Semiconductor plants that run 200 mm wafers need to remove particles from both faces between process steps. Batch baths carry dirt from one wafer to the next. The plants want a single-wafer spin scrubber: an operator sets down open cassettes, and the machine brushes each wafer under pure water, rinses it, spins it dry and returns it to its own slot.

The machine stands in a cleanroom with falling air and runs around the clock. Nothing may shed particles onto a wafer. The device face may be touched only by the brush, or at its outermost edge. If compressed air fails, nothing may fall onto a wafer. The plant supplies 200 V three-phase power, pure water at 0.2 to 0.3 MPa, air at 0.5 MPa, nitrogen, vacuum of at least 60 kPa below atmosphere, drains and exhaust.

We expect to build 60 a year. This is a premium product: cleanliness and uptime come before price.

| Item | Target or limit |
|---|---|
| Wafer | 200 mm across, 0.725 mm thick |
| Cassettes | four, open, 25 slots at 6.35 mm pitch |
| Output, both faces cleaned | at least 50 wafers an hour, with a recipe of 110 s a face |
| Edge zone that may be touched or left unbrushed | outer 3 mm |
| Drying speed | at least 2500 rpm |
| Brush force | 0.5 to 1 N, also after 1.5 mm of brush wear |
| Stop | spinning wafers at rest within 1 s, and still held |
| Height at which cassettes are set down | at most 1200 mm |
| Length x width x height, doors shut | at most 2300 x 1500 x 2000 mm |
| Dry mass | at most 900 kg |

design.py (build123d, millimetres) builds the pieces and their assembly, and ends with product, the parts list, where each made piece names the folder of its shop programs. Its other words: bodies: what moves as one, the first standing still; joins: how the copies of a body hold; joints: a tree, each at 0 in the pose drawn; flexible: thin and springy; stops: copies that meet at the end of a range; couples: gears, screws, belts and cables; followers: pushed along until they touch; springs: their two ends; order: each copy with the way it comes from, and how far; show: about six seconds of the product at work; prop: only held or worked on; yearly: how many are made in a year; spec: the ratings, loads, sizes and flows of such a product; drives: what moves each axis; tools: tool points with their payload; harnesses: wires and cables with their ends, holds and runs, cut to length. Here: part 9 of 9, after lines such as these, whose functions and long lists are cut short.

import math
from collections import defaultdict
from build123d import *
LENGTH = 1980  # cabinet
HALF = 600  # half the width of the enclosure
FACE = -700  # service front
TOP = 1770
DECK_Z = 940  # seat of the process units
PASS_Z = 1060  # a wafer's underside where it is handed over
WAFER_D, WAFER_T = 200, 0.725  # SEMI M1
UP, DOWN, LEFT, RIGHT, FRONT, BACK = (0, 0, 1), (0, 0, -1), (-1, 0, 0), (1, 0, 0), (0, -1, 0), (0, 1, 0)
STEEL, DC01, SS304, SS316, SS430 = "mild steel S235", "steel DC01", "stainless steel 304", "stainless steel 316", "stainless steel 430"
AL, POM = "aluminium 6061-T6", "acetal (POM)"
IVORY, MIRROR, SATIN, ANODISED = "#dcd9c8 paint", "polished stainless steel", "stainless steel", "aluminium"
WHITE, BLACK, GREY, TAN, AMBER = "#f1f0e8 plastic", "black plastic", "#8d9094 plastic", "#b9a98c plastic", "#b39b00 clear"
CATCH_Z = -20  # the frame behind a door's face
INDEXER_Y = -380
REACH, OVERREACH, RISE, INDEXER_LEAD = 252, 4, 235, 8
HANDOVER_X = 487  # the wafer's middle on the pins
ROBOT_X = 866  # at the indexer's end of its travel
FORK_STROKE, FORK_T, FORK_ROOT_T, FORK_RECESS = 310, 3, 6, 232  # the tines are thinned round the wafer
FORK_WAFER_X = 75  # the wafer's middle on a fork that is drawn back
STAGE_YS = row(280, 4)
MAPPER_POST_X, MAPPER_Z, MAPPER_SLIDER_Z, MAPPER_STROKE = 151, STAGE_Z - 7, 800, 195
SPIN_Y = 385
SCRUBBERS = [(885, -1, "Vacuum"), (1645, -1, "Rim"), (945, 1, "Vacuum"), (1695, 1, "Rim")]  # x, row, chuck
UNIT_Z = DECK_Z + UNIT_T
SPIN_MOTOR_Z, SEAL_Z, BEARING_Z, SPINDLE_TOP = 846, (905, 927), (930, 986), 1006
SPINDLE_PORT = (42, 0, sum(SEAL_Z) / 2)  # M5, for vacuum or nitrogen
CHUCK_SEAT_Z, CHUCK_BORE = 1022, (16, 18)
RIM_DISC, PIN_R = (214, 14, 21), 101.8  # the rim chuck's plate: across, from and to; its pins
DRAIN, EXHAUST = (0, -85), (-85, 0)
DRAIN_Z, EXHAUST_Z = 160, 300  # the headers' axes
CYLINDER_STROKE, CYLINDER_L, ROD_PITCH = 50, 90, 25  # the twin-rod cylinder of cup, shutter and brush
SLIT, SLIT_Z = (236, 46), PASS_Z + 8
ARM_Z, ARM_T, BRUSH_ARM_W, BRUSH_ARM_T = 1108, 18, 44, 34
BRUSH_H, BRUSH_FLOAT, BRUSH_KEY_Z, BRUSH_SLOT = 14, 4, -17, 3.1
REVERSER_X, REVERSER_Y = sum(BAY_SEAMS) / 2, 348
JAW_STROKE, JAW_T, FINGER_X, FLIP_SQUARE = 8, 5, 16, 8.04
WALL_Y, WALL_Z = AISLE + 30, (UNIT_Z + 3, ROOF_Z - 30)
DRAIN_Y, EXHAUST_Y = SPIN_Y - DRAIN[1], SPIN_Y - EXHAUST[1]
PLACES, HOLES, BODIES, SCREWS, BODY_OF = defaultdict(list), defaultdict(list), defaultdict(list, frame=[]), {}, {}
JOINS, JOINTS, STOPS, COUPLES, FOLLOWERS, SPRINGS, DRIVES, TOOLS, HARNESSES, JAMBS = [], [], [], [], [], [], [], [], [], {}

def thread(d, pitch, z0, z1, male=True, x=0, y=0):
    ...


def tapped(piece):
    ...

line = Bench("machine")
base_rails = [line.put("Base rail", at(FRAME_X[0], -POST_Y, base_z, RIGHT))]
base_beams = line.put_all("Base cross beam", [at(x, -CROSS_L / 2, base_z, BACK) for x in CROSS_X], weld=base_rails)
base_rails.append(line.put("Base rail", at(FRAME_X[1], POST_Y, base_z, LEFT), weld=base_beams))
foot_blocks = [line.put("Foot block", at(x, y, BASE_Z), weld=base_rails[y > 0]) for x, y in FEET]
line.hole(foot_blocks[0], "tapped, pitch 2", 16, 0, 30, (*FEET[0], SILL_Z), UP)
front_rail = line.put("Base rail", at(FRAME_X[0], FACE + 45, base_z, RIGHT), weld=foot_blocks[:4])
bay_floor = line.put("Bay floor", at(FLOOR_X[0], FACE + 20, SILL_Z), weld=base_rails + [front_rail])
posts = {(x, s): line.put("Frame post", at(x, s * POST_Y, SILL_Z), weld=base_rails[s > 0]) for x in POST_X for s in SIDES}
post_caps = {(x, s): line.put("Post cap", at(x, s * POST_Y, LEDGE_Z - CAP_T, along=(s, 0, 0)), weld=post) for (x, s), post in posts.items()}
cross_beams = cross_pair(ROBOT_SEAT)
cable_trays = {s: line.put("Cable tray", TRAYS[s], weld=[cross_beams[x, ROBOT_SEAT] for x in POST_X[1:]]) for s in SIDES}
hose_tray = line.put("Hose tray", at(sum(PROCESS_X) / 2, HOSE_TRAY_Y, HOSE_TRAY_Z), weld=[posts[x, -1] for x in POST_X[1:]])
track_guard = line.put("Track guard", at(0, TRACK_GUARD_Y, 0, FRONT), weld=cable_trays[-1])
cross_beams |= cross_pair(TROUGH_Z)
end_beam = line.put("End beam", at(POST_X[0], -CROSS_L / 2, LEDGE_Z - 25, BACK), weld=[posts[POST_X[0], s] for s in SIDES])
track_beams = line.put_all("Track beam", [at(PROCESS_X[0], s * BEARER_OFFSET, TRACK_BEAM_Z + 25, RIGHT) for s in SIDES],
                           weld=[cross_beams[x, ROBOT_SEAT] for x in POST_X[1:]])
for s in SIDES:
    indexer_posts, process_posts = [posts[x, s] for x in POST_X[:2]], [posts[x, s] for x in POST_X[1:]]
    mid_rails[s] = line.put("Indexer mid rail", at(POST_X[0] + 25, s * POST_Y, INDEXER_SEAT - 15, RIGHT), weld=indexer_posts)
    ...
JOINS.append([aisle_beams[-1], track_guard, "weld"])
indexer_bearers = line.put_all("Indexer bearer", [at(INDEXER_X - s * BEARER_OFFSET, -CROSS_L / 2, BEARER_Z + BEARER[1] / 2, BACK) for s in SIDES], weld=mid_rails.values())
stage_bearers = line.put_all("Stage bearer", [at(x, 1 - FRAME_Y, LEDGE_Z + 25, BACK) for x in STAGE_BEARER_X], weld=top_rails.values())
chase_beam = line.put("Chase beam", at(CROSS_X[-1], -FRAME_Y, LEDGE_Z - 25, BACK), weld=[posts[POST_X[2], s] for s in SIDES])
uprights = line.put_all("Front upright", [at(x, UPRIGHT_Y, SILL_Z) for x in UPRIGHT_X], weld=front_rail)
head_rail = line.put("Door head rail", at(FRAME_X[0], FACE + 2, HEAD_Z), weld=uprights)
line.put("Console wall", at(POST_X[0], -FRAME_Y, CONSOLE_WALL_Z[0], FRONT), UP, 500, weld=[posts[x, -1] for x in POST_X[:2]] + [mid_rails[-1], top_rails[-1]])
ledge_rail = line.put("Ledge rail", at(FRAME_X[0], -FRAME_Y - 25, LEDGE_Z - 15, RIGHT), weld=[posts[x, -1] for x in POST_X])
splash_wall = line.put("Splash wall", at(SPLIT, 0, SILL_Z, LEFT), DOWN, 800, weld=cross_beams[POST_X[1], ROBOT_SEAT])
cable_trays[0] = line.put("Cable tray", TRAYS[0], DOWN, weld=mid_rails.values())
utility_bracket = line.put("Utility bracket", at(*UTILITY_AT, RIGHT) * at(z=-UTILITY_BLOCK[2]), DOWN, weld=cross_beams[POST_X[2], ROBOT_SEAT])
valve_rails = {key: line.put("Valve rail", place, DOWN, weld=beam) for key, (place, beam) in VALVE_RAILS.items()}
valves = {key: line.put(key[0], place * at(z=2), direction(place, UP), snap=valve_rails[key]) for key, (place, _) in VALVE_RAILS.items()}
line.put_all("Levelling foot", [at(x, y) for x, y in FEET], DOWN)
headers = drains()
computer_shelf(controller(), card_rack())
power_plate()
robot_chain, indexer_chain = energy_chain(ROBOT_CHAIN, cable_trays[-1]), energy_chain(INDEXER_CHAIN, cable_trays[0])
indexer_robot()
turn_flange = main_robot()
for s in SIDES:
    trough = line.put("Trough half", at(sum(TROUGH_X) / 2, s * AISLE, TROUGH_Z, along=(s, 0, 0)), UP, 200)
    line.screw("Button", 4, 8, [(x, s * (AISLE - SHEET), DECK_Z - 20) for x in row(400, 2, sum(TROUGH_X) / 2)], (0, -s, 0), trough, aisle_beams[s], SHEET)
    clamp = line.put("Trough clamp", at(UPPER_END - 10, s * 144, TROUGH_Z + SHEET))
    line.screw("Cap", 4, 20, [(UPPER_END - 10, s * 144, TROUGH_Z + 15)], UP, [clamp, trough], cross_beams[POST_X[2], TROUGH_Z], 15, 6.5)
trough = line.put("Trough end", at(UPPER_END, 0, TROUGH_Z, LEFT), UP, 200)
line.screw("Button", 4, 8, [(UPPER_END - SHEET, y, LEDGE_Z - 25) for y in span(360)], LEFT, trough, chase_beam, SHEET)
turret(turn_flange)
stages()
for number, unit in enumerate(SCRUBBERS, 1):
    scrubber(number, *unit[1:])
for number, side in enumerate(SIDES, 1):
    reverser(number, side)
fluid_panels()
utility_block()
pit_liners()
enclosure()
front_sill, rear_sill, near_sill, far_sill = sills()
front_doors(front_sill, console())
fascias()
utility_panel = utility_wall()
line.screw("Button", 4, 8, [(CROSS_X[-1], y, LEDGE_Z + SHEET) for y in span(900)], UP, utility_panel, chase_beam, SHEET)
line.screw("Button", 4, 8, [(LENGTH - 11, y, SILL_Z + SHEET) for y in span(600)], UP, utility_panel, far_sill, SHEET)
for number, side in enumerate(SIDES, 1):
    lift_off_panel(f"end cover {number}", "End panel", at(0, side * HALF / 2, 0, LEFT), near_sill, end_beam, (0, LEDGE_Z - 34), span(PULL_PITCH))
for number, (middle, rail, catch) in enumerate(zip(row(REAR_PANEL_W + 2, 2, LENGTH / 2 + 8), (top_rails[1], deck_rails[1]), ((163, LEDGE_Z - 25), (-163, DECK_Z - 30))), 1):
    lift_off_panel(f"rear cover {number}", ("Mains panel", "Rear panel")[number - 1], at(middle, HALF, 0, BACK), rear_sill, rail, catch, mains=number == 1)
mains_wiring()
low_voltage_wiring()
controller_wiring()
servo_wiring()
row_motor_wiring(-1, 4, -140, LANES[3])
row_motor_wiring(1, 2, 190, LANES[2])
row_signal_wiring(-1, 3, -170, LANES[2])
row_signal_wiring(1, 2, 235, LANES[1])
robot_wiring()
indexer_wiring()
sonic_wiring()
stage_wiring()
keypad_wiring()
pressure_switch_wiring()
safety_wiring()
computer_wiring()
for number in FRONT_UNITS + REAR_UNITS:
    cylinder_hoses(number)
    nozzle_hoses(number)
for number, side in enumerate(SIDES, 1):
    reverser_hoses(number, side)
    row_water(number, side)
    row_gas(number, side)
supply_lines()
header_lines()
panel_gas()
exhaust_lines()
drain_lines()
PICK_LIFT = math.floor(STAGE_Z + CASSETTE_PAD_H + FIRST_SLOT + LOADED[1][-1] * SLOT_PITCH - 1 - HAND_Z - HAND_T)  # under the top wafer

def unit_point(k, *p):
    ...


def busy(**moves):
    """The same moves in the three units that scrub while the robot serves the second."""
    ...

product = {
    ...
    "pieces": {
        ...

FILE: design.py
        "Interface board": {"folder": "interface_board", "material": "FR4", "finish": "#1f5c3a plastic"},
        "Rack door": {"folder": "rack_door", "material": DC01, "finish": IVORY},
        "Computer shelf": {"folder": "computer_shelf", "material": SS304, "finish": MIRROR},
        "Power plate": {"folder": "power_plate", "material": DC01, "finish": "zinc steel"},
        "Panel port": {"bought": "D-sub socket 25, snap-in", "material": "PBT", "finish": BLACK, "grams": 10},
        "Capped port": {"bought": "D-sub socket 15 with dust cap, snap-in", "material": "PBT", "finish": "#d8402f plastic", "grams": 8},
        "Orange key": {"bought": "lit push switch 24 x 18, orange, snap-in, 24 V", "material": "PC", "finish": "#f0a030 plastic", "grams": 10},
        "Red key": {"bought": "lit push switch 24 x 18, red, snap-in, 24 V", "material": "PC", "finish": "#b5403a plastic", "grams": 10},
        "Green key": {"bought": "lit push switch 24 x 18, green, snap-in, 24 V", "material": "PC", "finish": "#4fc030 plastic", "grams": 10},
        "Service outlet": {"bought": "service outlet 100 V 3 A, earthed, snap-in", "material": "PA6", "finish": BLACK, "grams": 14},
        "Round socket": {"bought": "round signal socket 14, snap-in", "material": "brass", "finish": "nickel", "grams": 16},
        "Computer": {"bought": "factory computer with disk drive and five slots, 100 V 150 W", "material": "steel", "finish": "#b4b7b8 paint", "grams": 9000},
        "Sonic generator": {"bought": "megasonic generator, four channels 1.5 MHz 50 W, 200 V 400 W, with interlock input", "material": "aluminium", "finish": "black paint", "grams": 2200},
        "Device rail": {"bought": "top-hat rail 35 x 7.5, 470 long", "material": "steel", "finish": "zinc steel", "grams": 170},
        "Valve rail": {"bought": "top-hat rail 35 x 7.5, 250 long", "material": "steel", "finish": IVORY, "grams": 90},
        "Servo amplifier": {"bought": "rail-mounted servo amplifier, two axes of 0.4 kW, 200 V, CAN, safe torque off, brake outputs", "material": "pc-abs v0", "finish": "dark grey plastic", "grams": 1500},
        "Main breaker": {"bought": "earth-leakage breaker and isolator 3-pole 20 A 240 V, with an extended rotary handle for a padlock", "material": "PA6-GF30 V0", "finish": "light grey plastic", "grams": 520},
        "Branch breaker": {"bought": "circuit breaker 2-pole 10 A 240 V", "material": "PA6-GF30 V0", "finish": "light grey plastic", "grams": 220},
        "Drive contactor": {"bought": "contactor 4-pole 25 A with mirror contact, coil 24 V DC", "material": "PA6-GF30 V0", "finish": "light grey plastic", "grams": 254},
        "Stepper contactor": {"bought": "modular contactor 1-pole 25 A with mirror contact, coil 24 V DC", "material": "PA6-GF30 V0", "finish": "light grey plastic", "grams": 130},
        "Safety relay": {"bought": "two-channel safety relay 24 V with cross-short detection and two feedback loops, two instant contacts and four delayed by 0.5 s", "material": "PA6-GF30 V0", "finish": "yellow plastic", "grams": 330},
        "Control supply": {"bought": "rail power supply 24 V 20 A 480 W", "material": "PA6-GF30 V0", "finish": "light grey plastic", "grams": 1039},
        "Control transformer": {"bought": "rail-mounted transformer 200 to 100 V, 300 VA, with secondary fuse 3 A", "material": "steel", "finish": "dark grey paint", "grams": 3900},
        "Terminal row": {"bought": "terminal block 24-way 4 mm2 for a 35 rail", "material": "PA6", "finish": "grey plastic", "grams": 230},
        "Mains gland": {"bought": "snap-in cable gland 25, cable 9 to 17 mm, nylon, IP68", "material": "PA6", "finish": GREY, "grams": 22},
        "Earth stud": {"bought": "welded earth stud M5 with nut and lock washer", "material": "stainless steel", "finish": SATIN, "grams": 5},
        "Rack fan": {"bought": "snap-in axial fan 60 with finger guard, 24 V 3 W, 45 m3/h", "material": "PBT", "finish": BLACK, "grams": 90},
        "Bay fan": {"bought": "snap-in axial fan 120 with finger guard, 24 V 7 W, 190 m3/h", "material": "PBT", "finish": BLACK, "grams": 260},
        "Track bed": {"folder": "track_bed", "material": AL, "finish": ANODISED},
        "Track motor bracket": {"folder": "track_motor_bracket", "material": AL, "finish": ANODISED},
        "Nut bracket": {"folder": "nut_bracket", "material": AL, "finish": ANODISED},
        "Track rail": {"bought": "profile rail and carriage 15, standard, 11.4 kN", "material": "bearing steel", "finish": "ground steel", "grams": 1520},
        "Track screw": {"bought": "ball screw and nut 20 x 20, thread 916 long, 11.1 kN", "material": "bearing steel", "finish": "ground steel", "grams": 2190},
        "Track nut": {"bought": "ball screw and nut 20 x 20, thread 916 long, 11.1 kN", "material": "bearing steel", "finish": "ground steel", "grams": 382},
        "Fixed support block": {"bought": "angular contact support unit for a 15 journal, 70 x 48 x 27, with polyurethane buffer", "material": "steel", "finish": "blackened steel", "grams": 520},
        "Fixed support bearing": {"bought": "angular contact support unit for a 15 journal, 70 x 48 x 27, with polyurethane buffer", "material": "bearing steel", "finish": "ground steel", "grams": 80},
        "Free support block": {"bought": "floating support unit for a 15 journal, 70 x 48 x 20, with polyurethane buffer", "material": "steel", "finish": "blackened steel", "grams": 380},
        "Free support bearing": {"bought": "floating support unit for a 15 journal, 70 x 48 x 20, with polyurethane buffer", "material": "bearing steel", "finish": "ground steel", "grams": 10},
        "Track coupling": {"bought": "bellows coupling 10 N m, 40 x 44, clamp hubs, bores 12 and 14", "material": "aluminium", "finish": ANODISED, "grams": 90},
        "Track motor case": {"bought": "AC servo motor 60 flange, 0.2 kW, 3000 rpm, encoder", "material": "aluminium", "finish": "black paint", "grams": 783},
        "Track motor shaft": {"bought": "AC servo motor 60 flange, 0.2 kW, 3000 rpm, encoder", "material": "steel", "finish": "ground steel", "grams": 117},
        "Energy chain": {"bought": "drag chain 18 x 37 inside, R 48, travel 840", "material": "pa6 glass filled", "finish": BLACK, "grams": 330},
        "Indexer table": {"folder": "indexer_table", "material": AL, "finish": ANODISED},
        "Reach motor bracket": {"folder": "reach_motor_bracket", "material": AL, "finish": ANODISED},
        "Reach screw support": {"folder": "reach_screw_support", "material": POM, "finish": WHITE},
        "Mast foot": {"folder": "mast_foot", "material": AL, "finish": ANODISED},
        "Indexer mast": {"folder": "indexer_mast", "material": AL, "finish": ANODISED},
        "Rise motor shelf": {"folder": "rise_motor_shelf", "material": AL, "finish": ANODISED},
        "Rise nut lug": {"folder": "rise_nut_lug", "material": AL, "finish": ANODISED},
        "Hand post": {"folder": "hand_post", "material": AL, "finish": ANODISED},
        "Hand mount": {"folder": "hand_mount", "material": AL, "finish": ANODISED},
        "Indexer hand": {"folder": "indexer_hand", "material": "ceramic Al2O3", "finish": "#ece8dc ceramic"},
        "Hand channel cover": {"folder": "hand_channel_cover", "material": SS304, "finish": SATIN},
        "Wafer guide": {"folder": "wafer_guide", "material": POM, "finish": WHITE},
        "Guide clamp": {"folder": "guide_clamp", "material": POM, "finish": "#dcdcd6 plastic"},
        "Pin stand": {"folder": "pin_stand", "material": SS304, "finish": SATIN},
        "Handover pin": {"folder": "handover_pin", "material": "PEEK", "finish": TAN},
        "Reach rail": {"bought": "profile rail and carriage 15, standard, 11.4 kN", "material": "bearing steel", "finish": "ground steel", "grams": 465},
        "Rise rail": {"bought": "profile rail and carriage 15, standard, 11.4 kN", "material": "bearing steel", "finish": "ground steel", "grams": 430},
        "Reach motor": {"bought": "NEMA 17 stepper, 0.42 N m, 1.7 A, 2.8 mH, with multi-turn absolute RS-485 encoder and ball screw 8 x 8, 305 long", "material": "steel", "finish": "black paint", "grams": 330, "threads": tapped("Reach motor")},
        "Reach screw": {"bought": "NEMA 17 stepper, 0.42 N m, 1.7 A, 2.8 mH, with multi-turn absolute RS-485 encoder and ball screw 8 x 8, 305 long", "material": "bearing steel", "finish": "ground steel", "grams": 120},
        "Reach nut": {"bought": "NEMA 17 stepper, 0.42 N m, 1.7 A, 2.8 mH, with multi-turn absolute RS-485 encoder and ball screw 8 x 8, 305 long", "material": "bearing steel", "finish": "ground steel", "grams": 50},
        "Rise motor": {"bought": "NEMA 17 stepper, 0.42 N m, 1.7 A, 2.8 mH, with multi-turn absolute RS-485 encoder, 0.3 N m brake and ball screw 8 x 8, 275 long", "material": "steel", "finish": "black paint", "grams": 450, "threads": tapped("Rise motor")},
        "Rise screw": {"bought": "NEMA 17 stepper, 0.42 N m, 1.7 A, 2.8 mH, with multi-turn absolute RS-485 encoder, 0.3 N m brake and ball screw 8 x 8, 275 long", "material": "bearing steel", "finish": "ground steel", "grams": 115},
        "Rise nut": {"bought": "NEMA 17 stepper, 0.42 N m, 1.7 A, 2.8 mH, with multi-turn absolute RS-485 encoder, 0.3 N m brake and ball screw 8 x 8, 275 long", "material": "bearing steel", "finish": "ground steel", "grams": 50, "threads": tapped("Rise nut")},
        "Robot table": {"folder": "robot_table", "material": AL, "finish": ANODISED},
        "Robot column": {"folder": "robot_column", "material": AL, "finish": ANODISED},
        "Lift motor shelf": {"folder": "lift_motor_shelf", "material": AL, "finish": ANODISED},
        "Lift plate": {"folder": "lift_plate", "material": AL, "finish": ANODISED},
        "Lift nut lug": {"folder": "lift_nut_lug", "material": AL, "finish": ANODISED},
        "Neck plate": {"folder": "neck_plate", "material": AL, "finish": ANODISED},
        "Robot neck": {"folder": "robot_neck", "material": AL, "finish": ANODISED},
        "Turret floor": {"folder": "turret_floor", "material": AL, "finish": ANODISED},
        "Cable bush": {"folder": "cable_bush", "material": POM, "finish": WHITE},
        "Double spine wall": {"folder": "double_spine_wall", "material": AL, "finish": ANODISED},
        "Single spine wall": {"folder": "single_spine_wall", "material": AL, "finish": ANODISED},
        "Turret cover": {"folder": "turret_cover", "material": SS304, "finish": SATIN},
        "Turret side": {"folder": "turret_side", "material": SS304, "finish": MIRROR},
        "Turret end": {"folder": "turret_end", "material": SS304, "finish": MIRROR},
        "Lower fork": {"folder": "lower_fork", "material": AL, "finish": ANODISED},
        "Middle fork": {"folder": "middle_fork", "material": AL, "finish": ANODISED},
        "Upper fork": {"folder": "upper_fork", "material": AL, "finish": ANODISED},
        "Lower fork carrier": {"folder": "lower_fork_carrier", "material": AL, "finish": ANODISED},
        "Middle fork carrier": {"folder": "middle_fork_carrier", "material": AL, "finish": ANODISED},
        "Upper fork carrier": {"folder": "upper_fork_carrier", "material": AL, "finish": ANODISED},
        "Fork pin": {"folder": "fork_pin", "material": "PEEK", "finish": TAN},
        "Trough half": {"folder": "trough_half", "material": SS304, "finish": MIRROR},
        "Trough end": {"folder": "trough_end", "material": SS304, "finish": MIRROR},
        "Trough clamp": {"folder": "trough_clamp", "material": AL, "finish": ANODISED},
        "Lift rail": {"bought": "profile rail and carriage 15, standard, 11.4 kN", "material": "bearing steel", "finish": "ground steel", "grams": 230},
        "Robot lift motor": {"bought": "flat AC servo motor 60 flange, 100 W, 0.32 N m, 3000 rpm, with absolute encoder, 0.4 N m brake and ball screw 12 x 3", "material": "steel", "finish": "black paint", "grams": 1100, "threads": tapped("Robot lift motor")},
        "Robot lift screw": {"bought": "flat AC servo motor 60 flange, 100 W, 0.32 N m, 3000 rpm, with absolute encoder, 0.4 N m brake and ball screw 12 x 3", "material": "bearing steel", "finish": "ground steel", "grams": 100},
        "Robot lift nut": {"bought": "flat AC servo motor 60 flange, 100 W, 0.32 N m, 3000 rpm, with absolute encoder, 0.4 N m brake and ball screw 12 x 3", "material": "bearing steel", "finish": "ground steel", "grams": 120, "threads": tapped("Robot lift nut")},
        "Turn actuator case": {"bought": "hollow servo actuator 100 W with encoder, strain wave 17, 50 to 1, 16 N m", "material": "steel", "finish": "black paint", "grams": 1300},
        "Turn actuator flange": {"bought": "hollow servo actuator 100 W with encoder, strain wave 17, 50 to 1, 16 N m", "material": "steel", "finish": "ground steel", "grams": 250, "threads": tapped("Turn actuator flange")},
        "Fork rail": {"bought": "profile rail and carriage miniature 12, standard, 354 long, with end stoppers, 2.84 kN", "material": "bearing steel", "finish": "ground steel", "grams": 228},
        "Fork rail block": {"bought": "profile rail and carriage miniature 12, standard, 354 long, with end stoppers, 2.84 kN", "material": "bearing steel", "finish": "ground steel", "grams": 34, "threads": tapped("Fork rail block")},
        "Fork motor case": {"bought": "NEMA stepper motor 17, 42 x 34, 0.26 N m, with multi-turn absolute RS-485 encoder and a pressed-on pulley GT2, 20 teeth", "material": "steel", "finish": "black paint", "grams": 230, "threads": tapped("Fork motor case")},
        "Fork motor shaft": {"bought": "NEMA stepper motor 17, 42 x 34, 0.26 N m, with multi-turn absolute RS-485 encoder and a pressed-on pulley GT2, 20 teeth", "material": "steel", "finish": "ground steel", "grams": 7},
        "Fork belt": {"bought": "timing belt GT2, 2 mm pitch, 6 wide, endless, 724 long", "material": "rubber", "finish": "black rubber", "grams": 6, "flexible": True},
        "Idler stud": {"bought": "idler pulley GT2, 20 teeth, on a ball bearing and stud M4", "material": "steel", "finish": "ground steel", "grams": 3, "threads": thread(4, 0.7, -6, 0)},
        "Idler pulley": {"bought": "idler pulley GT2, 20 teeth, on a ball bearing and stud M4", "material": "aluminium", "finish": ANODISED, "grams": 4},
        "Wafer sensor": {"bought": "reflective wafer sensor M12, 24 V", "material": "stainless steel", "finish": "chrome", "grams": 25, "threads": thread(12, 1, -25, 0)},
        "Sensor nut": {"bought": "panel nut M12 x 1", "material": "brass", "finish": "nickel", "grams": 4, "threads": thread(12, 1, 0, 4, False)},
        "Stage plate": {"folder": "stage_plate", "material": AL, "finish": "#c9cbcd paint"},
        "Side guide": {"folder": "side_guide", "material": POM, "finish": WHITE},
        "Foot guide": {"folder": "foot_guide", "material": POM, "finish": WHITE},
        "Bar guide": {"folder": "bar_guide", "material": POM, "finish": WHITE},
        "Cassette pad": {"folder": "cassette_pad", "material": POM, "finish": WHITE},
        "Sensor bar": {"folder": "sensor_bar", "material": AL, "finish": ANODISED},
        "Mapper arm": {"folder": "mapper_arm", "material": AL, "finish": ANODISED},
        "Mapper post": {"folder": "mapper_post", "material": AL, "finish": ANODISED},
        "Cassette switch": {"bought": "through-beam photo switch head, side view, 24 V, with lead", "material": "PBT", "finish": BLACK, "grams": 4},
        "Mapping sensor": {"bought": "through-beam photo sensor head, side view, 24 V, with leads", "material": "PBT", "finish": BLACK, "grams": 4},
        "Mapper slide": {"bought": "electric slide 45, stroke 200, ball screw 8 x 5, stepper with multi-turn absolute RS-485 encoder and brake", "material": "aluminium", "finish": "black paint", "grams": 1300, "threads": tapped("Mapper slide")},
        "Mapper slider": {"bought": "electric slide 45, stroke 200, ball screw 8 x 5, stepper with multi-turn absolute RS-485 encoder and brake", "material": "steel", "finish": "ground steel", "grams": 120, "threads": tapped("Mapper slider")},
        "Cassette": {"bought": "open wafer cassette 200 mm, 25 slots", "material": "PP", "finish": BLACK, "grams": 700, "prop": True},
        "Wafer": {"bought": "silicon wafer 200 mm, notched", "material": "silicon", "finish": "chrome", "grams": 53, "prop": True},
        "Unit plate": {"folder": "unit_plate", "material": AL, "finish": "#55585c paint"},
        "Spindle housing": {"folder": "spindle_housing", "material": AL, "finish": ANODISED, "threads": thread(45, 1, BEARING_Z[1] + 12 - DECK_Z, SPINDLE_TOP - DECK_Z, False)},
        "Spindle shaft": {"folder": "spindle_shaft", "material": SS316, "finish": "ground steel"},
        "Rotary seal": {"bought": "rotary shaft seal 20 x 34 x 22 in a stainless case, two filled PTFE lips for soft shafts with a lantern between them, dry to 12 m/s, vacuum to 10 bar", "material": "PTFE", "finish": SATIN, "grams": 40},
        "Chuck seal": {"bought": "ORING 8x1.5", "material": "rubber FKM"},
        "Bearing cap": {"folder": "bearing_cap", "material": SS316, "finish": SATIN, "threads": thread(45, 1, 0, 7)},
        "Vacuum chuck": {"folder": "vacuum_chuck", "material": "PEEK", "finish": TAN},
        "Rim chuck": {"folder": "rim_chuck", "material": "PEEK", "finish": TAN},
        "Chuck pin": {"folder": "chuck_pin", "material": "PEEK", "finish": TAN},
        "Grip finger": {"folder": "grip_finger", "material": "PEEK", "finish": TAN},
        "Grip spring": {"folder": "grip_spring", "material": SS304, "finish": SATIN},
        "Grip finger axle": {"bought": "ISO2338 2x16", "finish": SATIN},
        "Basin": {"folder": "basin", "material": "PVC", "finish": GREY},
        "Drain pipe": {"folder": "drain_pipe", "material": "PVC", "finish": GREY},
        "Exhaust pipe": {"folder": "exhaust_pipe", "material": "PVC", "finish": GREY},
        "Splash cup": {"folder": "splash_cup", "material": "PP", "finish": WHITE},
        "Cup lug": {"folder": "cup_lug", "material": "PP", "finish": WHITE},
        "Shutter": {"folder": "shutter", "material": SS316, "finish": SATIN},
        "Arm column": {"folder": "arm_column", "material": POM, "finish": WHITE},
        "Nozzle column": {"folder": "nozzle_column", "material": POM, "finish": WHITE},
        "Brush pivot shaft": {"folder": "brush_pivot_shaft", "material": SS316, "finish": "ground steel"},
        "Nozzle pivot shaft": {"folder": "nozzle_pivot_shaft", "material": SS316, "finish": "ground steel"},
        "Swing motor plate": {"folder": "swing_motor_plate", "material": AL, "finish": ANODISED},
        "Brush arm": {"folder": "brush_arm", "material": AL, "finish": ANODISED},
        "Brush spindle": {"folder": "brush_spindle", "material": SS316, "finish": "ground steel"},
        "Brush weight": {"folder": "brush_weight", "material": SS316, "finish": SATIN},
        "Brush arm cover": {"folder": "brush_arm_cover", "material": "PP", "finish": WHITE},
        "Brush pot": {"folder": "brush_pot", "material": "PP", "finish": WHITE},
        "Nozzle arm": {"folder": "nozzle_arm", "material": AL, "finish": ANODISED},
        "Rinse nozzle": {"folder": "rinse_nozzle", "material": SS316, "finish": MIRROR},
        "Spin motor case": {"bought": "AC servo motor 60 flange, 0.4 kW, 3000 rpm, encoder", "material": "aluminium", "finish": "black paint", "grams": 1215},
        "Spin motor shaft": {"bought": "AC servo motor 60 flange, 0.4 kW, 3000 rpm, encoder", "material": "steel", "finish": "ground steel", "grams": 85},
        "Spin coupling": {"bought": "bellows coupling 10 N m, 40 x 44, clamp hubs, bores 14", "material": "aluminium", "finish": ANODISED, "grams": 94},
        "Lift cylinder body": {"bought": "twin-rod guided air cylinder 16 x 50, with a spring-set end lock at the extended end and reed switches", "material": "aluminium", "finish": ANODISED, "grams": 330, "threads": tapped("Lift cylinder body")},
        "Lift cylinder rods": {"bought": "twin-rod guided air cylinder 16 x 50, with a spring-set end lock at the extended end and reed switches", "material": "stainless steel", "finish": "chrome", "grams": 95, "threads": tapped("Lift cylinder rods")},
        "Brush cylinder body": {"bought": "twin-rod guided air cylinder 16 x 50, with reed switches and a spring-set rod lock, 100 N, held open by air at either port, gripping below 0.15 MPa", "material": "aluminium", "finish": ANODISED, "grams": 450, "threads": tapped("Brush cylinder body")},

        "Brush cylinder rods": {"bought": "twin-rod guided air cylinder 16 x 50, with reed switches and a spring-set rod lock, 100 N, held open by air at either port, gripping below 0.15 MPa", "material": "stainless steel", "finish": "chrome", "grams": 95, "threads": tapped("Brush cylinder rods")},
        "Swing motor case": {"bought": "NEMA 17 stepper with multi-turn absolute RS-485 encoder and planetary gearbox 10 to 1, 2 N m", "material": "steel", "finish": "black paint", "grams": 520, "threads": tapped("Swing motor case")},
        "Swing motor shaft": {"bought": "NEMA 17 stepper with multi-turn absolute RS-485 encoder and planetary gearbox 10 to 1, 2 N m", "material": "steel", "finish": "ground steel", "grams": 20},
        "Brush motor case": {"bought": "NEMA stepper motor 11, 28 x 32, 0.06 N m, with leads, with a pressed-on pulley GT2, 20 teeth", "material": "steel", "finish": "black paint", "grams": 105, "threads": tapped("Brush motor case")},
        "Brush motor shaft": {"bought": "NEMA stepper motor 11, 28 x 32, 0.06 N m, with leads, with a pressed-on pulley GT2, 20 teeth", "material": "steel", "finish": "ground steel", "grams": 5},
        "Brush belt": {"bought": "timing belt GT2, 2 mm pitch, 6 wide, endless, 360 long", "material": "rubber", "finish": "black rubber", "grams": 3, "flexible": True},
        "Brush bearing inner ring": {"bought": "double-row angular contact bearing 8 x 22 x 11, sealed", "material": "stainless steel", "finish": "ground steel", "grams": 6},
        "Brush bearing outer ring": {"bought": "double-row angular contact bearing 8 x 22 x 11, sealed", "material": "stainless steel", "finish": "ground steel", "grams": 14},
        "Brush": {"bought": "PVA sponge brush 25 on a holder with stud M5", "material": "foam", "finish": WHITE, "grams": 9, "threads": thread(5, 0.8, 0, 6)},
        "Sonic nozzle": {"bought": "megasonic spot nozzle 1.5 MHz 50 W, stem M16 x 1", "material": "PVDF", "finish": WHITE, "grams": 120, "threads": thread(16, 1, 0, ARM_T)},
        "Reverser base": {"folder": "reverser_base", "material": AL, "finish": ANODISED},
        "Reverser stand": {"folder": "reverser_stand", "material": AL, "finish": ANODISED},
        "Flip hub": {"folder": "flip_hub", "material": SS316, "finish": SATIN},
        "Reverser jaw": {"folder": "reverser_jaw", "material": "PEEK", "finish": TAN},
        "Reverser cover": {"folder": "reverser_cover", "material": "PP", "finish": WHITE},
        "Flip actuator case": {"bought": "vane rotary air actuator 30, 180 degrees, 1.5 N m, cushioned, with switches", "material": "aluminium", "finish": ANODISED, "grams": 210, "threads": tapped("Flip actuator case")},
        "Flip actuator shaft": {"bought": "vane rotary air actuator 30, 180 degrees, 1.5 N m, cushioned, with switches", "material": "steel", "finish": "ground steel", "grams": 30},
        "Gripper body": {"bought": "parallel gripper with air cylinder 12, spring closed, stroke 8 mm a jaw, 12 N", "material": "aluminium", "finish": ANODISED, "grams": 110, "threads": tapped("Gripper body")},
        "Gripper finger": {"bought": "parallel gripper with air cylinder 12, spring closed, stroke 8 mm a jaw, 12 N", "material": "stainless steel", "finish": "ground steel", "grams": 15, "threads": tapped("Gripper finger")},
        "Left fluid panel": {"folder": "left_fluid_panel", "material": SS304, "finish": SATIN},
        "Panel handle": {"folder": "panel_handle", "material": SS304, "finish": MIRROR},
        "Right fluid panel": {"folder": "right_fluid_panel", "material": SS304, "finish": SATIN},
        "Pressure gauge": {"bought": "stainless panel gauge 50, -0.1 to 0.6 MPa, rear stem M10 x 1 with elbow and lock nut", "material": SS316, "finish": "#eceeef paint", "grams": 90, "threads": thread(10, 1, -12, 0)},
        "Regulator": {"bought": "panel regulator for air or nitrogen, 0.05 to 0.7 MPa, stem M20 x 1 with lock nut", "material": "aluminium", "finish": BLACK, "grams": 70, "threads": thread(20, 1, -10, 0)},
        "Needle valve": {"bought": "PFA angle needle valve for 4 or 6 mm tube, stem M12 x 1 with lock nut", "material": "PFA", "finish": BLACK, "grams": 20, "threads": thread(12, 1, -10, 0)},
        "Stop valve": {"bought": "PFA diaphragm stop valve for 8 or 12 mm tube, stem M20 x 1 with lock nut", "material": "PFA", "finish": BLACK, "grams": 70, "threads": thread(20, 1, -10, 0)},
        "Test valve": {"bought": "push-button air valve 3/2, stem M10 x 1 with lock nut", "material": "brass", "finish": BLACK, "grams": 20, "threads": thread(10, 1, -10, 0)},
        "Exhaust monitor": {"bought": "digital differential pressure monitor 80 x 28, 500 Pa, snap-in, 24 V", "material": "ABS", "finish": "#2e3033 plastic", "grams": 70},
        "Pressure switch": {"bought": "digital pressure switch 46 x 32, -0.1 to 1 MPa, snap-in, 24 V", "material": "ABS", "finish": "#2e3033 plastic", "grams": 45},
        "Single flowmeter": {"bought": "float flowmeter with valve, 1 tube, 2 l/min, snap-in", "material": "PFA", "finish": "#d5dadb plastic", "grams": 110},
        "Double flowmeter": {"bought": "float flowmeter with valves, 2 tubes, 2 l/min, snap-in", "material": "PFA", "finish": "#d5dadb plastic", "grams": 220},
        "Triple flowmeter": {"bought": "float flowmeter with valves, 3 tubes, 2 l/min, snap-in", "material": "PFA", "finish": "#d5dadb plastic", "grams": 330},
        "Fivefold flowmeter": {"bought": "float flowmeter with valves, 5 tubes, 2 l/min, snap-in", "material": "PFA", "finish": "#d5dadb plastic", "grams": 550},
        "Main flowmeter": {"bought": "float flowmeter with valve, 1 tube, 20 l/min, snap-in", "material": "PFA", "finish": "#d5dadb plastic", "grams": 180},
        "Air valve terminal": {"bought": "valve terminal for a rail, eleven solenoid valves 24 V 1 W in zones for air, nitrogen and vacuum, push-in ports 4 and 6", "material": "aluminium", "finish": GREY, "grams": 1100},
        "Water valve block": {"bought": "five PTFE diaphragm solenoid valves 24 V 3 W in a block for a rail, three with two passages, 6 mm tube, shut at rest", "material": "PTFE", "finish": WHITE, "grams": 1500},
        "Junction post": {"folder": "junction_post", "material": SS304, "finish": MIRROR},
        "Junction cap": {"folder": "junction_cap", "material": AL, "finish": ANODISED},
        "Window sill": {"folder": "window_sill", "material": SS304, "finish": MIRROR},
        "Window header": {"folder": "window_header", "material": SS304, "finish": SATIN},
        "Mullion": {"folder": "mullion", "material": SS304, "finish": MIRROR},
        "End jamb": {"folder": "end_jamb", "material": SS304, "finish": MIRROR},
        "Roof tie": {"folder": "roof_tie", "material": SS304, "finish": MIRROR},
        "Aisle top rail": {"folder": "aisle_top_rail", "material": SS304, "finish": MIRROR},
        "Aisle post": {"folder": "aisle_post", "material": SS304, "finish": MIRROR},
        "Aisle tie": {"folder": "aisle_tie", "material": SS304, "finish": MIRROR},
        "Portal beam": {"folder": "portal_beam", "material": SS304, "finish": MIRROR},
        "Portal post": {"folder": "portal_post", "material": SS304, "finish": MIRROR},
        "Hood sill": {"folder": "hood_sill", "material": SS304, "finish": MIRROR},
        "Hood top rail": {"folder": "hood_top_rail", "material": SS304, "finish": MIRROR},
        "Hood corner post": {"folder": "hood_corner_post", "material": SS304, "finish": MIRROR},
        "Hood screen post": {"folder": "hood_screen_post", "material": SS304, "finish": MIRROR},
        "Hood cross rail": {"folder": "hood_cross_rail", "material": SS304, "finish": MIRROR},
        "Enclosure lug": {"folder": "enclosure_lug", "material": SS304, "finish": SATIN},
        "Hood lug": {"folder": "hood_lug", "material": SS304, "finish": SATIN},
        "Bulkhead": {"folder": "bulkhead", "material": SS304, "finish": MIRROR},
        "Portal pane": {"folder": "portal_pane", "material": "PVC", "finish": "clear"},
        "Fork guard": {"folder": "fork_guard", "material": "PVC", "finish": "clear"},
        "Front aisle wall": {"folder": "front_aisle_wall", "material": "PVC", "finish": AMBER},
        "Rear aisle wall": {"folder": "rear_aisle_wall", "material": "PVC", "finish": AMBER},
        "Bay partition": {"folder": "bay_partition", "material": "PVC", "finish": AMBER},
        "Bay end pane": {"folder": "bay_end_pane", "material": "PVC", "finish": AMBER},
        "Aisle end pane": {"folder": "aisle_end_pane", "material": "PVC", "finish": "clear"},
        "Hood side pane": {"folder": "hood_side_pane", "material": "PVC", "finish": "clear"},
        "Hood end pane": {"folder": "hood_end_pane", "material": "PVC", "finish": "clear"},
        "Hood screen": {"folder": "hood_screen", "material": "PVC", "finish": "clear"},
        "Hood roof": {"folder": "hood_roof", "material": "PVC", "finish": "clear"},
        "Process roof": {"folder": "process_roof", "material": "PVC", "finish": "clear"},
        "Pit side liner": {"folder": "pit_side_liner", "material": SS304, "finish": "#35373b paint"},
        "Pit grille": {"folder": "pit_grille", "material": SS304, "finish": "#35373b paint"},
        "First window sash": {"folder": "first_window_sash", "material": SS430, "finish": SATIN},
        "Middle window sash": {"folder": "middle_window_sash", "material": SS430, "finish": SATIN},
        "Last window sash": {"folder": "last_window_sash", "material": SS430, "finish": SATIN},
        "First window pane": {"folder": "first_window_pane", "material": "PVC", "finish": AMBER},
        "Middle window pane": {"folder": "middle_window_pane", "material": "PVC", "finish": AMBER},
        "Last window pane": {"folder": "last_window_pane", "material": "PVC", "finish": AMBER},
        "Tower base": {"bought": "signal tower 40 on a pole with wall bracket, three LED tiers, 24 V 3 W", "material": "ABS", "finish": "#c8c9c6 plastic", "grams": 70, "threads": tapped("Tower base")},
        "Red lamp": {"bought": "signal tower 40 on a pole with wall bracket, three LED tiers, 24 V 3 W", "material": "PC", "finish": "#b8281c plastic", "grams": 30},
        "Amber lamp": {"bought": "signal tower 40 on a pole with wall bracket, three LED tiers, 24 V 3 W", "material": "PC", "finish": "#d9781a plastic", "grams": 30},
        "Green lamp": {"bought": "signal tower 40 on a pole with wall bracket, three LED tiers, 24 V 3 W", "material": "PC", "finish": "#1c7a4a plastic", "grams": 30},
        "Front sill": {"folder": "front_sill", "material": AL, "finish": ANODISED},
        "Rear sill": {"folder": "rear_sill", "material": AL, "finish": ANODISED},
        "End sill": {"folder": "end_sill", "material": AL, "finish": ANODISED},
        "Cheek": {"folder": "cheek", "material": SS304, "finish": MIRROR},
        "Cheek cap": {"folder": "cheek_cap", "material": SS304, "finish": MIRROR},
        "Console fascia": {"folder": "console_fascia", "material": SS304, "finish": MIRROR},
        "Process fascia": {"folder": "process_fascia", "material": SS304, "finish": MIRROR},
        "Fascia strip": {"folder": "fascia_strip", "material": SS304, "finish": MIRROR},
        "Transom": {"folder": "transom", "material": SS304, "finish": SATIN},
        "Flap stop": {"folder": "flap_stop", "material": SS304, "finish": SATIN},
        "Console stile": {"folder": "console_stile", "material": SS304, "finish": MIRROR},
        "Console flap": {"folder": "console_flap", "material": SS304, "finish": MIRROR},
        "Screen cover": {"folder": "screen_cover", "material": "PVC", "finish": "#1238c4 plastic"},
        "Controller door": {"folder": "controller_door", "material": SS430, "finish": MIRROR},
        "Controller door grip": {"folder": "controller_door_grip", "material": AL, "finish": "#26272a paint"},
        "Fluid door 1": {"folder": "fluid_door_1", "material": SS430, "finish": MIRROR},
        "Fluid door 2": {"folder": "fluid_door_2", "material": SS430, "finish": MIRROR},
        "Fluid door 3": {"folder": "fluid_door_3", "material": SS430, "finish": MIRROR},
        "Fluid door 4": {"folder": "fluid_door_4", "material": SS430, "finish": MIRROR},
        "Fluid door grip": {"folder": "fluid_door_grip", "material": AL, "finish": "#26272a paint"},
        "Fluid door pane": {"folder": "fluid_door_pane", "material": "PVC", "finish": "clear"},
        "End panel": {"folder": "end_panel", "material": SS430, "finish": MIRROR},
        "Panel pull": {"folder": "panel_pull", "material": SS304, "finish": "chrome"},
        "Rear panel": {"folder": "rear_panel", "material": SS430, "finish": MIRROR},
        "Mains panel": {"folder": "mains_panel", "material": SS430, "finish": MIRROR},
        "Panel lock screw": {"bought": "shoulder screw M5, shoulder 8 x 20", "material": "stainless steel", "finish": SATIN, "grams": 13, "threads": thread(5, 0.8, CATCH_Z - 6, CATCH_Z)},
        "Utility panel": {"folder": "utility_panel", "material": SS304, "finish": MIRROR},
        "Keypad fascia": {"folder": "keypad_fascia", "material": SS304, "finish": MIRROR},
        "Stage keypad": {"bought": "membrane keypad 158 x 32, five keys, two-digit display, self-adhesive, 5 V", "material": "PET", "finish": "#3c3f52 plastic", "grams": 14},
        "Button bezel": {"bought": "flush push button 40, snap-in, lit, 24 V", "material": "PA6", "finish": "chrome", "grams": 45},
        "Yellow button": {"bought": "flush push button 40, snap-in, lit, 24 V", "material": "PC", "finish": "#e3b23a plastic", "grams": 4},
        "Grey button": {"bought": "flush push button 40, snap-in, lit, 24 V", "material": "PC", "finish": "#b9bcc4 plastic", "grams": 4},
        "Stop shroud": {"bought": "emergency off button in a recessed shroud 52, snap-in, 2 NC, 24 V", "material": "PA6", "finish": "#e6c23c plastic", "grams": 70},
        "Stop button": {"bought": "emergency off button in a recessed shroud 52, snap-in, 2 NC, 24 V", "material": "PA6", "finish": "#b81f1c plastic", "grams": 14},
        "Operator terminal": {"bought": "operator terminal, 12 inch touch screen and keypad, snap-in, 24 V 20 W", "material": "ABS", "finish": "#c4c8c8 plastic", "grams": 2300},
        "Flap button": {"bought": "snap-in finger pull 16", "material": "PA6", "finish": "#5a5c60 plastic", "grams": 2},
        "Flap hinge body": {"bought": "friction pivot hinge 3 N m, knurled shaft 6", "material": "zinc alloy", "finish": "nickel", "grams": 30, "threads": tapped("Flap hinge body")},
        "Flap hinge shaft": {"bought": "friction pivot hinge 3 N m, knurled shaft 6", "material": "steel", "finish": "ground steel", "grams": 6},
        "Panel pin": {"bought": "locating pin 5 with stud M4", "material": "stainless steel", "finish": SATIN, "grams": 1, "threads": thread(4, 0.7, -6, 0)},
        **SCREWS,
    },
    "bodies": dict(BODIES),
    "joins": JOINS,
    "joints": JOINTS,
    "stops": STOPS,
    "couples": COUPLES,
    "followers": FOLLOWERS,
    "springs": SPRINGS,
    "drives": DRIVES,
    "tools": TOOLS,
    "order": line.steps,
    "harnesses": HARNESSES,
    "show": [
        # the cassettes are mapped while the units close, spin and bring their brushes over the wafer
        {"move": {"mapper 2": MAPPER_STROKE, "mapper 3": MAPPER_STROKE, "indexer travel": STAGE_YS[1] - INDEXER_Y,
                  "robot travel": SCRUBBERS[1][0] - ROBOT_X, "robot turn": 90, "robot lift": 24,
                  **busy(cup=CYLINDER_STROKE, shutter=CYLINDER_STROKE, brush_lift=CYLINDER_STROKE)}, "seconds": 1},
        {"move": {"mapper 2": 0, "mapper 3": 0, "indexer lift": PICK_LIFT - 3, "lower fork": FORK_STROKE, "reverser 1": 180, "reverser 2": 180,
                  **busy(brush_swing=53, spindle=360, brush=360)}, "seconds": 0.8},
        {"move": {"indexer reach": REACH, "robot lift": 18, "left jaw 1": JAW_STROKE, "right jaw 1": JAW_STROKE,
                  **busy(brush_lift=0, brush_float=BRUSH_FLOAT / 2, spindle=720, brush=720)}, "seconds": 0.6},
        # the brushes sweep from the middle to the rim
        {"move": {"indexer lift": PICK_LIFT, "robot lift": 24, **busy(brush_swing=32, spindle=1440, brush=1440)}, "seconds": 0.7},
        {"move": {"indexer reach": 0, "lower fork": 0, **busy(brush_lift=CYLINDER_STROKE, brush_float=0, spindle=1800)}, "seconds": 0.6},
        {"move": {"indexer travel": -INDEXER_Y, "robot travel": REVERSER_X - ROBOT_X, "robot turn": -90, **busy(brush_swing=0, spindle=2160)}, "seconds": 0.7},
        # megasonic rinse, then spin dry; the robots meet at the hand-over
        {"move": {"indexer lift": 0, "robot travel": 0, "robot turn": 0, "robot lift": -4, **busy(nozzle_swing=47, brush_lift=0, spindle=2520)}, "seconds": 0.7},
        {"move": {"upper fork": ROBOT_X - FORK_WAFER_X - HANDOVER_X, **busy(nozzle_swing=22, spindle=3600)}, "seconds": 0.5},
        {"move": {"robot lift": 2}, "seconds": 0.2},
        {"move": {"upper fork": 0, **busy(nozzle_swing=0, spindle=4320)}, "seconds": 0.4},
        {"move": {"indexer travel": STAGE_YS[3] - INDEXER_Y, **busy(cup=0, shutter=0)}, "seconds": 0.4},
        # at rest, it is opened for service
        {"move": {"front window 1": 100, "front window 3": 100, "controller door": 100, "fluid door 2": 90, "fluid door 3": 90, "console flap": 60}, "seconds": 0.9},
    ],
    # Supplies, and what hangs on them:
    #   200 V three-phase, 20 A from the fab, through the main breaker: the control supply, the computer, the sonic generator and,
    #     behind the drive contactor, four two-axis servo amplifiers (four spindles, two tracks, the robot's turn and its lift with the brake)
    #   24 V, 20 A from the control supply: behind both contactors the axis boards (21 steppers and their brakes), the interface boards (valves, sensors,
    #     keypads, signal tower), the terminal, two fans, and the safety relay, both of whose channels the stop button and each door magnet's contacts open;
    #     it enables the contactors, the amplifiers and the sonic generator; a spare output of an axis board works the two supply valves
    #   pure water, 0.3 MPa, 16 l/min: inlet valve, stop valve, main flowmeter, filter, header; twelve flowmeters and two needle valves; each row's valve
    #     block; eight rinse nozzles, four sonic nozzles and four brush pots; basins and pots drain into the headers; a return keeps it moving
    #   air, 0.5 MPa: dump valve, stop valve, manifold, a regulator for each row, its valve terminal, the cylinders and the reverser
    #   nitrogen, 0.3 MPa: stop valve, manifold, a regulator and a flowmeter for each row, its terminal, the rim chuck
    #   vacuum, -70 kPa: manifold, the terminals, the two vacuum chucks and the indexer's hand
    "spec": {
        "size": [LENGTH + 43, HALF - FACE + 24, TOP + 2],  # over pulls, knobs and pipe ends
        "grams": 750000,
        "wafer": WAFER_D, "rpm": 3000, "volts": 200, "watts": 3000, "bar": 3, "meets": ["DI water"],
        "wetted": [f"{piece}-1" for piece in ("Basin", "Splash cup", "Vacuum chuck", "Rim chuck", "Rinse nozzle", "Sonic nozzle", "Brush pot", "Drain pipe",
                                               "Utility block", "Water filter", "Water header", "Water valve block")],
        "flows": [{"of": "air", "bar": -0.7, "in": unit_point(3, SPINDLE_PORT[0] - 3, *SPINDLE_PORT[1:]), "out": unit_point(3, 0, 0, PASS_Z - 3), "bore": 2},
                  {"of": "nitrogen", "bar": 3, "in": unit_point(2, SPINDLE_PORT[0] - 3, *SPINDLE_PORT[1:]), "out": unit_point(2, 0, 0, CHUCK_SEAT_Z + RIM_DISC[2] - 1), "bore": 2},
                  {"of": "water", "bar": 0, "in": unit_point(1, *DRAIN, UNIT_Z), "out": (LENGTH, -DRAIN_Y, DRAIN_Z), "bore": 20}],
        # The rim chuck's pocket is no ring but four pins on a circle of 200.6, so that the forks pass and the water flies off.
        "mates": [["Cassette-1", "wafer slots 200"], ["Rim chuck-1", "wafer pocket 200", [SCRUBBERS[1][0], -SPIN_Y, PASS_Z], UP],
                  ["Front aisle wall-1", "slit 200", [SCRUBBERS[0][0], -WALL_Y, SLIT_Z], BACK],
                  ["Rear aisle wall-1", "slit 200", [SCRUBBERS[2][0], WALL_Y, SLIT_Z], FRONT]],
    },
}
